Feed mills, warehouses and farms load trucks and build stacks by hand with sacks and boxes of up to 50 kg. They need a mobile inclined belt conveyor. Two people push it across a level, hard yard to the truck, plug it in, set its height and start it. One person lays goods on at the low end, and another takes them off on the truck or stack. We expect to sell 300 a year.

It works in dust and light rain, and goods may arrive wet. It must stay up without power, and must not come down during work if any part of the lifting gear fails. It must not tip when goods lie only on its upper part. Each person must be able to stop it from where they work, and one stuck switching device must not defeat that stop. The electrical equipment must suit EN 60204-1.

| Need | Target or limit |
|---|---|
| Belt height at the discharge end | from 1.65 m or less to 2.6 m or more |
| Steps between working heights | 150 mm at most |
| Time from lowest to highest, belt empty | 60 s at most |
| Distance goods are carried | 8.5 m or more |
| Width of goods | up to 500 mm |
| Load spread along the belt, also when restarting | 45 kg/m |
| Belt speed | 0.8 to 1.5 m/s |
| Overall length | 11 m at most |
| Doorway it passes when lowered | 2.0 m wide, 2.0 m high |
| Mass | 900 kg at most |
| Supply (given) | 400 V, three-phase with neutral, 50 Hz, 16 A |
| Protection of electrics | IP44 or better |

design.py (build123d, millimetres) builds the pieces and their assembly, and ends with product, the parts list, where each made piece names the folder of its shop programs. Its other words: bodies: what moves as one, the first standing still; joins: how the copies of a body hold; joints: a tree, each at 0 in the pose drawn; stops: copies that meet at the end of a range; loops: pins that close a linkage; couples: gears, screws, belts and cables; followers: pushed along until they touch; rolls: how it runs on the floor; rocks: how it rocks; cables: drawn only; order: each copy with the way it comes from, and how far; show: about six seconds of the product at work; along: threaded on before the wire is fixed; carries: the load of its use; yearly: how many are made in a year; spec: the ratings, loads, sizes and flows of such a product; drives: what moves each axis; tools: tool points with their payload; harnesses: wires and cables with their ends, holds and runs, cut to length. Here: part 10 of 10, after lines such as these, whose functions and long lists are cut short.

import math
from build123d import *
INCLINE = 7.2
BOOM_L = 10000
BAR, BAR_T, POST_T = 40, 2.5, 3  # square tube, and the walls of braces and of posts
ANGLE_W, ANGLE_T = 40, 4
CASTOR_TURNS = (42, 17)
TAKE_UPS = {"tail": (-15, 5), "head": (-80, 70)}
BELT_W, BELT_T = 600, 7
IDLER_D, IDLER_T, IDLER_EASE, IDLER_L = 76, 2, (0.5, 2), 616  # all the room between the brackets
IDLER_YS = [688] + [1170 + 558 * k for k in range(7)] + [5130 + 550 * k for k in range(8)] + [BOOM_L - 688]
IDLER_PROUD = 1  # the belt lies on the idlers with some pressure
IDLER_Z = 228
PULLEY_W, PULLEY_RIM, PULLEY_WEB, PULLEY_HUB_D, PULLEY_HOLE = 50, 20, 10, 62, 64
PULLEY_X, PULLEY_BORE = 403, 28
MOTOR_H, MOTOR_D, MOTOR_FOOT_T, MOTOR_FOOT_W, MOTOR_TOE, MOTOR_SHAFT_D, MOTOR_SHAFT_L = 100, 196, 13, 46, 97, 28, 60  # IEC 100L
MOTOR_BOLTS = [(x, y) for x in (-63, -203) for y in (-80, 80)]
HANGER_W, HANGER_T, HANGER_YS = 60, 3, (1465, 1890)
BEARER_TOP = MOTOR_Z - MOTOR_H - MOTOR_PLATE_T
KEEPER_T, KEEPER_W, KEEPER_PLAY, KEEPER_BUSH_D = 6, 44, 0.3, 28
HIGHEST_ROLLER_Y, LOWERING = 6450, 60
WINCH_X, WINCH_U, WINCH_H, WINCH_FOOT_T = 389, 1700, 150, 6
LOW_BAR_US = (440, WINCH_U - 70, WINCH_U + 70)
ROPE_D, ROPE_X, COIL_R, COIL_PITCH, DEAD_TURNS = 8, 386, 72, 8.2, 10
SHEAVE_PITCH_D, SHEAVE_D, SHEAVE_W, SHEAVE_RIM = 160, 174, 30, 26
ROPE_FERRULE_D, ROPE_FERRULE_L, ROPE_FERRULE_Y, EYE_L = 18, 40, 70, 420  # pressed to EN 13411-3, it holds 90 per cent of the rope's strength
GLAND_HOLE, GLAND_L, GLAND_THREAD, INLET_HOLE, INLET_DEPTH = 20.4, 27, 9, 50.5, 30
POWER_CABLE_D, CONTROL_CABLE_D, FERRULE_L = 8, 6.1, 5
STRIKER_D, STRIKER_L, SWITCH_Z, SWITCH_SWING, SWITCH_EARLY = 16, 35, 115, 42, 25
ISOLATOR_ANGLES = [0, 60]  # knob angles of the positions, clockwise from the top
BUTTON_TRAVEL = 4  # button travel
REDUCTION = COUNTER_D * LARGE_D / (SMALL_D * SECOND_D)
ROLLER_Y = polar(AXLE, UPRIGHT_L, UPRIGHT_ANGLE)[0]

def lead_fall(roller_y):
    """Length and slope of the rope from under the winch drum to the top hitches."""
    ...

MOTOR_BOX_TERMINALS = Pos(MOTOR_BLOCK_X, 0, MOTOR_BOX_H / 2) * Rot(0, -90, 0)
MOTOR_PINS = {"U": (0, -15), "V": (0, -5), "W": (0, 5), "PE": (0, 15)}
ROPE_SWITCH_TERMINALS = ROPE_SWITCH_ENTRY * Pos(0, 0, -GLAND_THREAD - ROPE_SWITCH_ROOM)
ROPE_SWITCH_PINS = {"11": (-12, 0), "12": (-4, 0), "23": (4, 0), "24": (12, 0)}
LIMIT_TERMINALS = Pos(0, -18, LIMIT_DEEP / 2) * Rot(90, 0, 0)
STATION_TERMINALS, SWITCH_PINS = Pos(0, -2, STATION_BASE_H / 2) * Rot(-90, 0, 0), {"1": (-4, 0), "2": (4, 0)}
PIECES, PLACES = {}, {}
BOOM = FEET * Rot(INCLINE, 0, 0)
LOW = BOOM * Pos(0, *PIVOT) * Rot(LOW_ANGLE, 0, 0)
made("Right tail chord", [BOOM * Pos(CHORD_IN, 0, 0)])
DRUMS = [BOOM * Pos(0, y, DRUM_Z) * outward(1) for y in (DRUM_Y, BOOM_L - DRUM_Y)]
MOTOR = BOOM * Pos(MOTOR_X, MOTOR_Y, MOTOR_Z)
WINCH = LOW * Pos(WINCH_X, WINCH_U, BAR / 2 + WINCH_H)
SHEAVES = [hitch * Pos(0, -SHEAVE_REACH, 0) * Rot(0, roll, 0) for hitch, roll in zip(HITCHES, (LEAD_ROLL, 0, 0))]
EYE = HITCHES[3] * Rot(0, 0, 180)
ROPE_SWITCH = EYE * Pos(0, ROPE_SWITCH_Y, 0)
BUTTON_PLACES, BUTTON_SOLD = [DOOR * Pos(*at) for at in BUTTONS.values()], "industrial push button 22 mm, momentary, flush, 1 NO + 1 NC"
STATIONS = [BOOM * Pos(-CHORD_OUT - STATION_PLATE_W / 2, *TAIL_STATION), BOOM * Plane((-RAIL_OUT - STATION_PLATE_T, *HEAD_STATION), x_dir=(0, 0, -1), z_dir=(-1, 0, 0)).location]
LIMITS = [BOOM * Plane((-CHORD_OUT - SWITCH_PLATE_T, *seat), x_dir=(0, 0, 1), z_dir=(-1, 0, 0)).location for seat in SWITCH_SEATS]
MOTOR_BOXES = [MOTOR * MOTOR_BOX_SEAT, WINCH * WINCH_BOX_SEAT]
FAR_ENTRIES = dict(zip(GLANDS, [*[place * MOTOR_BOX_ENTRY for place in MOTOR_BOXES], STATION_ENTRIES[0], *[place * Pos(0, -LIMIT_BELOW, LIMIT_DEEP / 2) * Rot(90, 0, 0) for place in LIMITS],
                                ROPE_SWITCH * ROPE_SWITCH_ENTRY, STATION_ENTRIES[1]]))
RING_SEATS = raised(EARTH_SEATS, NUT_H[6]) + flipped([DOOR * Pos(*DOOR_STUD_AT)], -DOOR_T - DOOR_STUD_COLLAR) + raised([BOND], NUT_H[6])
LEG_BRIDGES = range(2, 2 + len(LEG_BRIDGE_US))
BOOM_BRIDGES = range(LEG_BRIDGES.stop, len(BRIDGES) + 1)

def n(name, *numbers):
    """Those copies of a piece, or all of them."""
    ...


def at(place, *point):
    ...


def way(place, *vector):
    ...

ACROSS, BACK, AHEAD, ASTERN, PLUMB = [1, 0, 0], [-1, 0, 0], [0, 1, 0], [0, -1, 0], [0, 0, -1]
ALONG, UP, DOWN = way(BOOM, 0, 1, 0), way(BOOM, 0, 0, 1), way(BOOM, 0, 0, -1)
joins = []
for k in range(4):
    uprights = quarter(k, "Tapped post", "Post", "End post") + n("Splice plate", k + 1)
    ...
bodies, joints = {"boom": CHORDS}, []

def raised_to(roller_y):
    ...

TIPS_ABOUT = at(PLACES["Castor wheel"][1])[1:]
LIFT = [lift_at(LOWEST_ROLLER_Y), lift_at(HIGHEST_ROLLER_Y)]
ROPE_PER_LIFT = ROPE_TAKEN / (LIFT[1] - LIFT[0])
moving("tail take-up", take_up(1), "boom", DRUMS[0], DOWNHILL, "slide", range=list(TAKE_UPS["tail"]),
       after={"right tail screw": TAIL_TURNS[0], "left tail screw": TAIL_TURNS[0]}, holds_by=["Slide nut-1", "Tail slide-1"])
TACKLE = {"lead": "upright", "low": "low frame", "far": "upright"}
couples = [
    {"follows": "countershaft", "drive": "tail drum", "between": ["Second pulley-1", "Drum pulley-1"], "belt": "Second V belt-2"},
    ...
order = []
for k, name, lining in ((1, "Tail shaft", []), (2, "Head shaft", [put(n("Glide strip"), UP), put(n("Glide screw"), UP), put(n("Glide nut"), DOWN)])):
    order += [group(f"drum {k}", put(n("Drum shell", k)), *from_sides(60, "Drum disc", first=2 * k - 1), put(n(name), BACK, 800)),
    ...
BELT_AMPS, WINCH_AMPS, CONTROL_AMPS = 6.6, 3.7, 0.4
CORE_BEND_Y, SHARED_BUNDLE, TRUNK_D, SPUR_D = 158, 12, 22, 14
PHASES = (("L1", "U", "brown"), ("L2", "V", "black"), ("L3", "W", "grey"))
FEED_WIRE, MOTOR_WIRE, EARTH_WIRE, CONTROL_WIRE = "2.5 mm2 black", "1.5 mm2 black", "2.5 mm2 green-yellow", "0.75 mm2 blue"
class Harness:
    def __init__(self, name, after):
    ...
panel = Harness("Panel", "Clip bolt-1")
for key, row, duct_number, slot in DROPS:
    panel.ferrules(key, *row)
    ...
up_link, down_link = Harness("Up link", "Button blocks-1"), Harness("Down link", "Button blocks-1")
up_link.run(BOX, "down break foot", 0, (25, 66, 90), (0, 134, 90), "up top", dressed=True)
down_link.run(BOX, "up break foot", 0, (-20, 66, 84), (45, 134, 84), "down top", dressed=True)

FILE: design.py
for net, *pins in (("+24V", "G1 out.P", "X17.1"), ("TAIL CLEAR", "X18.1", "X5.1"), ("HEAD CLEAR", "X6.1", "K4 out.11"), ("MAINS CLEAR", "K4 out.14", "estop foot.1"),
                   ("STOPS CLEAR", "up break top.1", "estop top.1", "X11.1"), ("TOP CLEAR", "X12.1", "X1.1"),
                   ("ALL CLEAR", "K0 A1.A1", "X2.1", "V1.K", "stop top.1", "down break top.1"),
                   ("HOLD", "stop foot.1", "start foot.1", "K1 in.13"), ("BELT ON", "start top.1", "K1 out.14", "Q1A out.14"), ("BELT CLEAR", "Q1A in.13", "K1 in.A1"),
                   ("UP", "up foot.1", "K3 in.21"), ("UP ON", "K3 out.22", "K2 in.A1"),
                   ("DOWN", "down foot.1", "X13.1"), ("DOWN CLEAR", "X14.1", "X3.1"), ("ROPE TAUT", "X4.1", "K2 in.21"), ("DOWN ON", "K2 out.22", "K3 in.A1", "V1.A"),
                   ("0V", "G1 out.M", "K1 out.A2", "K2 out.A2", "K3 out.A2", "K0 A2.A2"), ("0V>PE", "K0 A2.A2", "X15.1")):
    panel.wire(net, CONTROL_WIRE, CONTROL_AMPS, *pins)
up_link.wire("NOT DOWN", CONTROL_WIRE, CONTROL_AMPS, "down break foot.1", "up top.1")
down_link.wire("NOT UP", CONTROL_WIRE, CONTROL_AMPS, "up break foot.1", "down top.1")

strap = Harness("Earth strap", "Clip bolt-1")
strap.ring("box", "Earth stud-1", RING_SEATS[0], ACROSS)
strap.ring("boom", "Earth bolt-1", RING_SEATS[3], ALONG)
strap.run(BOOM, "box", 190, "boom")
strap.wire("PE", "6 mm2 green-yellow", 0, "box.1", "boom.1")


def motor_cores(net, amps):
    return [(f"{net} {phase}", colour, amps) for _, phase, colour in PHASES] + [("PE", "green-yellow", 0)]


def switch_cores(*nets):
    return [(net, colour, CONTROL_AMPS) for net, colour in zip(nets, ("brown", "blue", "black", "grey"))]


# Down the left chord; the motor's cable then follows the front hanger and bearer
tail_cables = Harness("Tail cables", "Clip bolt-1")
tail_cables.field_cable("motor", 1.5, "Motor case-1", MOTOR_BOXES[0] * MOTOR_BOX_TERMINALS, MOTOR_PINS, 19, motor_cores("BELT", BELT_AMPS))
tail_cables.field_cable("tail stop", 1, "Station contacts-1", STATIONS[0] * STATION_TERMINALS, SWITCH_PINS, 17, switch_cores("+24V", "TAIL CLEAR"))
SHARED = tail_cables.clips("Large", 1, 2, 3, 4, 5)
BEARER_TIES = tail_cables.ties("Jack bearer-1", BOOM, HANGER_YS[0] + ANGLE_W / 2 - POWER_CABLE_D, BEARER_TOP, (-220, -90, 40))
tail_cables.run(BOOM, "motor box gland", 280, (-385, 3295, 65), *SHARED, 245, (-375, 1560, 15), (-365, 1515, -35), *tail_cables.bridges(1), 195, *BEARER_TIES, 210, "motor gland")
tail_cables.run(BOOM, "tail stop box gland", 285, SHARED[0])
tail_cables.run(BOOM, *tail_cables.straight(SHARED[-1], *tail_cables.clips("Small", 1)), 252, (-375, 1350, 70), "tail stop gland")

# Up the left chord, in a loop over the pivot, down the left leg and across the short bearer; the rope switch's cable leaves at the leg's first tie
winch_cable = Harness("Winch cable", "Clip bolt-1")
winch_cable.field_cable("winch", 1.5, "Winch case-1", MOTOR_BOXES[1] * MOTOR_BOX_TERMINALS, MOTOR_PINS, 7, motor_cores("WINCH", WINCH_AMPS), "low frame")
winch_cable.field_cable("rope switch", 0.5, "Rope switch-1", ROPE_SWITCH * ROPE_SWITCH_TERMINALS, ROPE_SWITCH_PINS, 1,
                        switch_cores("TOP CLEAR", "ALL CLEAR", "DOWN CLEAR", "ROPE TAUT"), "rope eye")
OVER_PIVOT, FIRST_TIE, DOWN_LEG = winch_cable.clips("Large", 6, 7), winch_cable.bridges(LEG_BRIDGES[0], bundle=SHARED_BUNDLE), winch_cable.bridges(*LEG_BRIDGES[1:])
winch_cable.run(BOOM, "winch box gland", 215, *OVER_PIVOT, 430, (-400, 4320, 30), *winch_cable.straight(*FIRST_TIE, DOWN_LEG[0]))
winch_cable.run(BOOM, *DOWN_LEG, 213, *winch_cable.ties("Short winch bearer-1", LOW, LOW_BAR_US[1], BAR / 2, (-450, -305, -160, -10)), 320, "winch gland")
winch_cable.run(BOOM, "rope switch box gland", 220, OVER_PIVOT[0])
winch_cable.run(LOW, *FIRST_TIE, 500, (-390, 560, 50), "rope switch gland")

# In conduit inside the left truss, with a branch to each limit switch and to the head's stop. It is tied on before idlers and belt go in
head_cables = Harness("Head cables", "Clip bolt-1")
for k, (name, *nets) in enumerate((("upper limit", "STOPS CLEAR", "TOP CLEAR"), ("lower limit", "DOWN", "DOWN CLEAR")), 1):
    head_cables.field_cable(name, 1, f"Limit switch-{k}", LIMITS[k - 1] * LIMIT_TERMINALS, SWITCH_PINS, 9 + 2 * k, switch_cores(*nets))
head_cables.field_cable("head stop", 1, "Station contacts-2", STATIONS[1] * STATION_TERMINALS, SWITCH_PINS, 5, switch_cores("TAIL CLEAR", "HEAD CLEAR"))
ON_CHORD, TRUNK, SPUR, UNDER_RAIL = (head_cables.bridges(*BOOM_BRIDGES[first:last], bundle=d, after="Splice nut-6")
                                     for first, last, d in ((0, 1, TRUNK_D), (1, 7, TRUNK_D), (7, -2, SPUR_D), (-2, None, SPUR_D)))
head_cables.run(BOOM, *ON_CHORD, 378, (-302, 4350, 108), *TRUNK, cover="conduit 16")
head_cables.run(BOOM, *head_cables.straight(TRUNK[-1], SPUR[0]), *SPUR[1:], 415, *UNDER_RAIL, cover="conduit 10")
for name, rise, last_tie, branch in (("upper limit", 345, 4, 172), ("lower limit", 358, 6, 370), ("head stop", 355, -1, 245)):
    head_cables.hold(f"{name} conduit end", FAR_ENTRIES[name], (0, 0, GLAND_L + 15), (0, 0, 1))
    head_cables.run(BOOM, f"{name} box gland", rise, *ON_CHORD)
    head_cables.run(BOOM, f"bridge {BOOM_BRIDGES[last_tie]}", branch, f"{name} conduit end", cover="conduit 10")
    head_cables.run(BOOM, *head_cables.straight(f"{name} conduit end", f"{name} gland"))


def round_sheave(word, sheave, turn):
    """The rope's half turn in a block, counter-clockwise (1) or clockwise (-1)."""
    spots = [sheave * Rot(0, 0, turn * angle) for angle in range(-90, 91, 45)]
    return [[f"{word} block", at(spot, 0, SHEAVE_PITCH_D / 2, 0), way(spot, -turn, 0, 0)] for spot in spots]


ROPE_START = Pos(at(WINCH, ROPE_X - WINCH_X, 0, 0)) * Rot(INCLINE + lead_fall(ROLLER_Y)[1], 0, 0)
WINCH_PULL, ROPE_SPEED, MOTOR_RPM = 9800, 7000 / 60, 1430
# At the drum the loaded belt takes 160 N m and the motor gives 235. The second V-belts carry 280 and slip at 400, so a jam trips Q1
DRUM_TORQUE, SLIP_TORQUE = 235, 400
LIFT_PULL = round(0.95 * WINCH_PULL * ROPE_PER_LIFT, -2)

product = {
    "name": "Mobile inclined belt conveyor",
    "yearly": 300,

    "pieces": PIECES,
    "bodies": bodies,
    "joins": joins,
    "joints": joints,
    "loops": [{"between": [f"{word} keeper", "upright"], "at": at(place, 0, 0, KEEPER_T / 2), "axis": ACROSS} for word, place in zip(("right", "left"), PLACES["Keeper"])],
    "stops": [{"joint": "lift", "at": LIFT[1], "between": ["Lift roller-1", "Roller stop-1"]}, {"joint": "lift", "at": LIFT[0], "between": ["Lift roller-1", "Roller stop-3"]}],
    "couples": couples,
    "followers": [{"joint": "head take-up", "between": ["Thrust pad-3", "Take up screw-3"], "toward": -1},  # by the belt's pull, and only while its nuts are slack
                  *[{"joint": name, "between": [f"Limit lever-{k}", "Striker-1"], "toward": -1} for k, name in ((1, "upper limit"), (2, "lower limit"))]],
    "drives": [
        {"joint": "tail drum", "by": ["Motor case-1", "Motor shaft-1"], "rated": DRUM_TORQUE, "peak": SLIP_TORQUE, "speed": round(6 * MOTOR_RPM / REDUCTION), "brake": True},
        # The rope only raises, and the boom's weight lowers; the tackle's ratio of 3.1 to 3.3 is taken at its mean
        {"joint": "lift", "by": ["Winch case-1", "Winch drum-1"], "rated": LIFT_PULL, "peak": round(1.2 * WINCH_PULL * ROPE_PER_LIFT, -2),
         "speed": round(ROPE_SPEED / ROPE_PER_LIFT), "brake": True}],
    "tools": [{"on": "Belt-1", "at": at(BOOM, 0, BOOM_L / 2, IDLER_Z + IDLER_D / 2 - IDLER_PROUD + BELT_T), "payload_kg": 480}],  # spread at 50 kg/m
    # Screws brake both tyres for work; on a slope the tyres are chocked as well.
    "rolls": {"along": [0, 1, 0], "wheels": [["right wheel", "Tyre-1"], ["left wheel", "Tyre-2"], ["right castor wheel", "Castor wheel-1"], ["left castor wheel", "Castor wheel-2"]]},
    "harnesses": [harness.entry for harness in (panel, up_link, down_link, strap, tail_cables, winch_cable, head_cables)],
    "cables": [{"d": ROPE_D, "finish": "zinc steel", "through": [  # the wire rope
        ["winch drum", at(ROPE_START), way(ROPE_START, 0, -1, 0)],
        ["low frame", at(ROPE_START, 0, 0, -COIL_R), way(ROPE_START, 0, 1, 0)],
        *[spot for block in zip(TACKLE, SHEAVES, (1, -1, 1)) for spot in round_sheave(*block)],
        ["rope eye", at(EYE, 0, EYE_L, 0), way(EYE, 0, -1, 0)]]}],
    "order": order,
    "rocks": {"axis": ACROSS, "centre": [0, *TIPS_ABOUT], "range": [0, raised_to(HIGHEST_ROLLER_Y)["rock"]]},
    "show": [{"move": {"roll": 600, "right castor": -CASTOR_TURNS[0], "left castor": -CASTOR_TURNS[1]}, "seconds": 0.9},
             {"move": {"main switch": ISOLATOR_ANGLES[1], "up button": BUTTON_TRAVEL}, "seconds": 0.2},
             *[{"move": raised_to(ROLLER_Y - (LIFT[1] - SWITCH_EARLY) * (k / 20) ** 1.5), "seconds": 0.13, "steady": True} for k in range(1, 21)],
             {"move": {"up button": 0, "start button": BUTTON_TRAVEL}, "seconds": 0.2},
             {"move": {"start button": 0, "tail drum": 1620}, "seconds": 2.5, "steady": True}],
    "carries": [{"on": n("Idler tube")[:len(IDLER_YS)], "newtons": 4700}],
    # IP54 holds for the box and the motors; the supply's plug in its inlet is IP44
    "spec": {"size": [1810, 10000, 1710], "grams": 700000, "volts": 400, "watts": 4500, "ip": 54,  # the mass is an estimate; there is no oil
             "work": [{"drive": "lift", "by": "motor", "out": "low frame", "travel": 23, "rated": LIFT_PULL},
                      {"drive": "right head screw", "by": "arm", "out": "head take-up", "travel": TAKE_UPS["head"][1] - TAKE_UPS["head"][0]}],
             "mates": [["Sole plate-1", "UCP 206 frame", at(PLACES["Pillow block"][4]), UP],
                       ["Motor plate-1", "IEC 100L base", at(MOTOR, (MOTOR_BOLTS[0][0] + MOTOR_BOLTS[2][0]) / 2, 0, -MOTOR_H), UP],
                       ["Tail shaft-1", "keyed shaft 28", at(DRUMS[0], 0, 0, -PULLEY_X - PULLEY_W / 2), BACK],
                       ["Countershaft-1", "keyed shaft 28"],
                       ["Drum pulley-1", "taper hub 2012"], ["Second pulley-1", "keyed hub 28"], ["Small pulley-1", "keyed hub 28"],
                       ["Idler housing-1", "housing seat 6204"], ["Wheel hub-1", "housing seat 6205"], ["Axle-1", "shaft seat 6205"],
                       ["Box door-1", "22 hole", at(BUTTON_PLACES[0]), BACK]]},
}
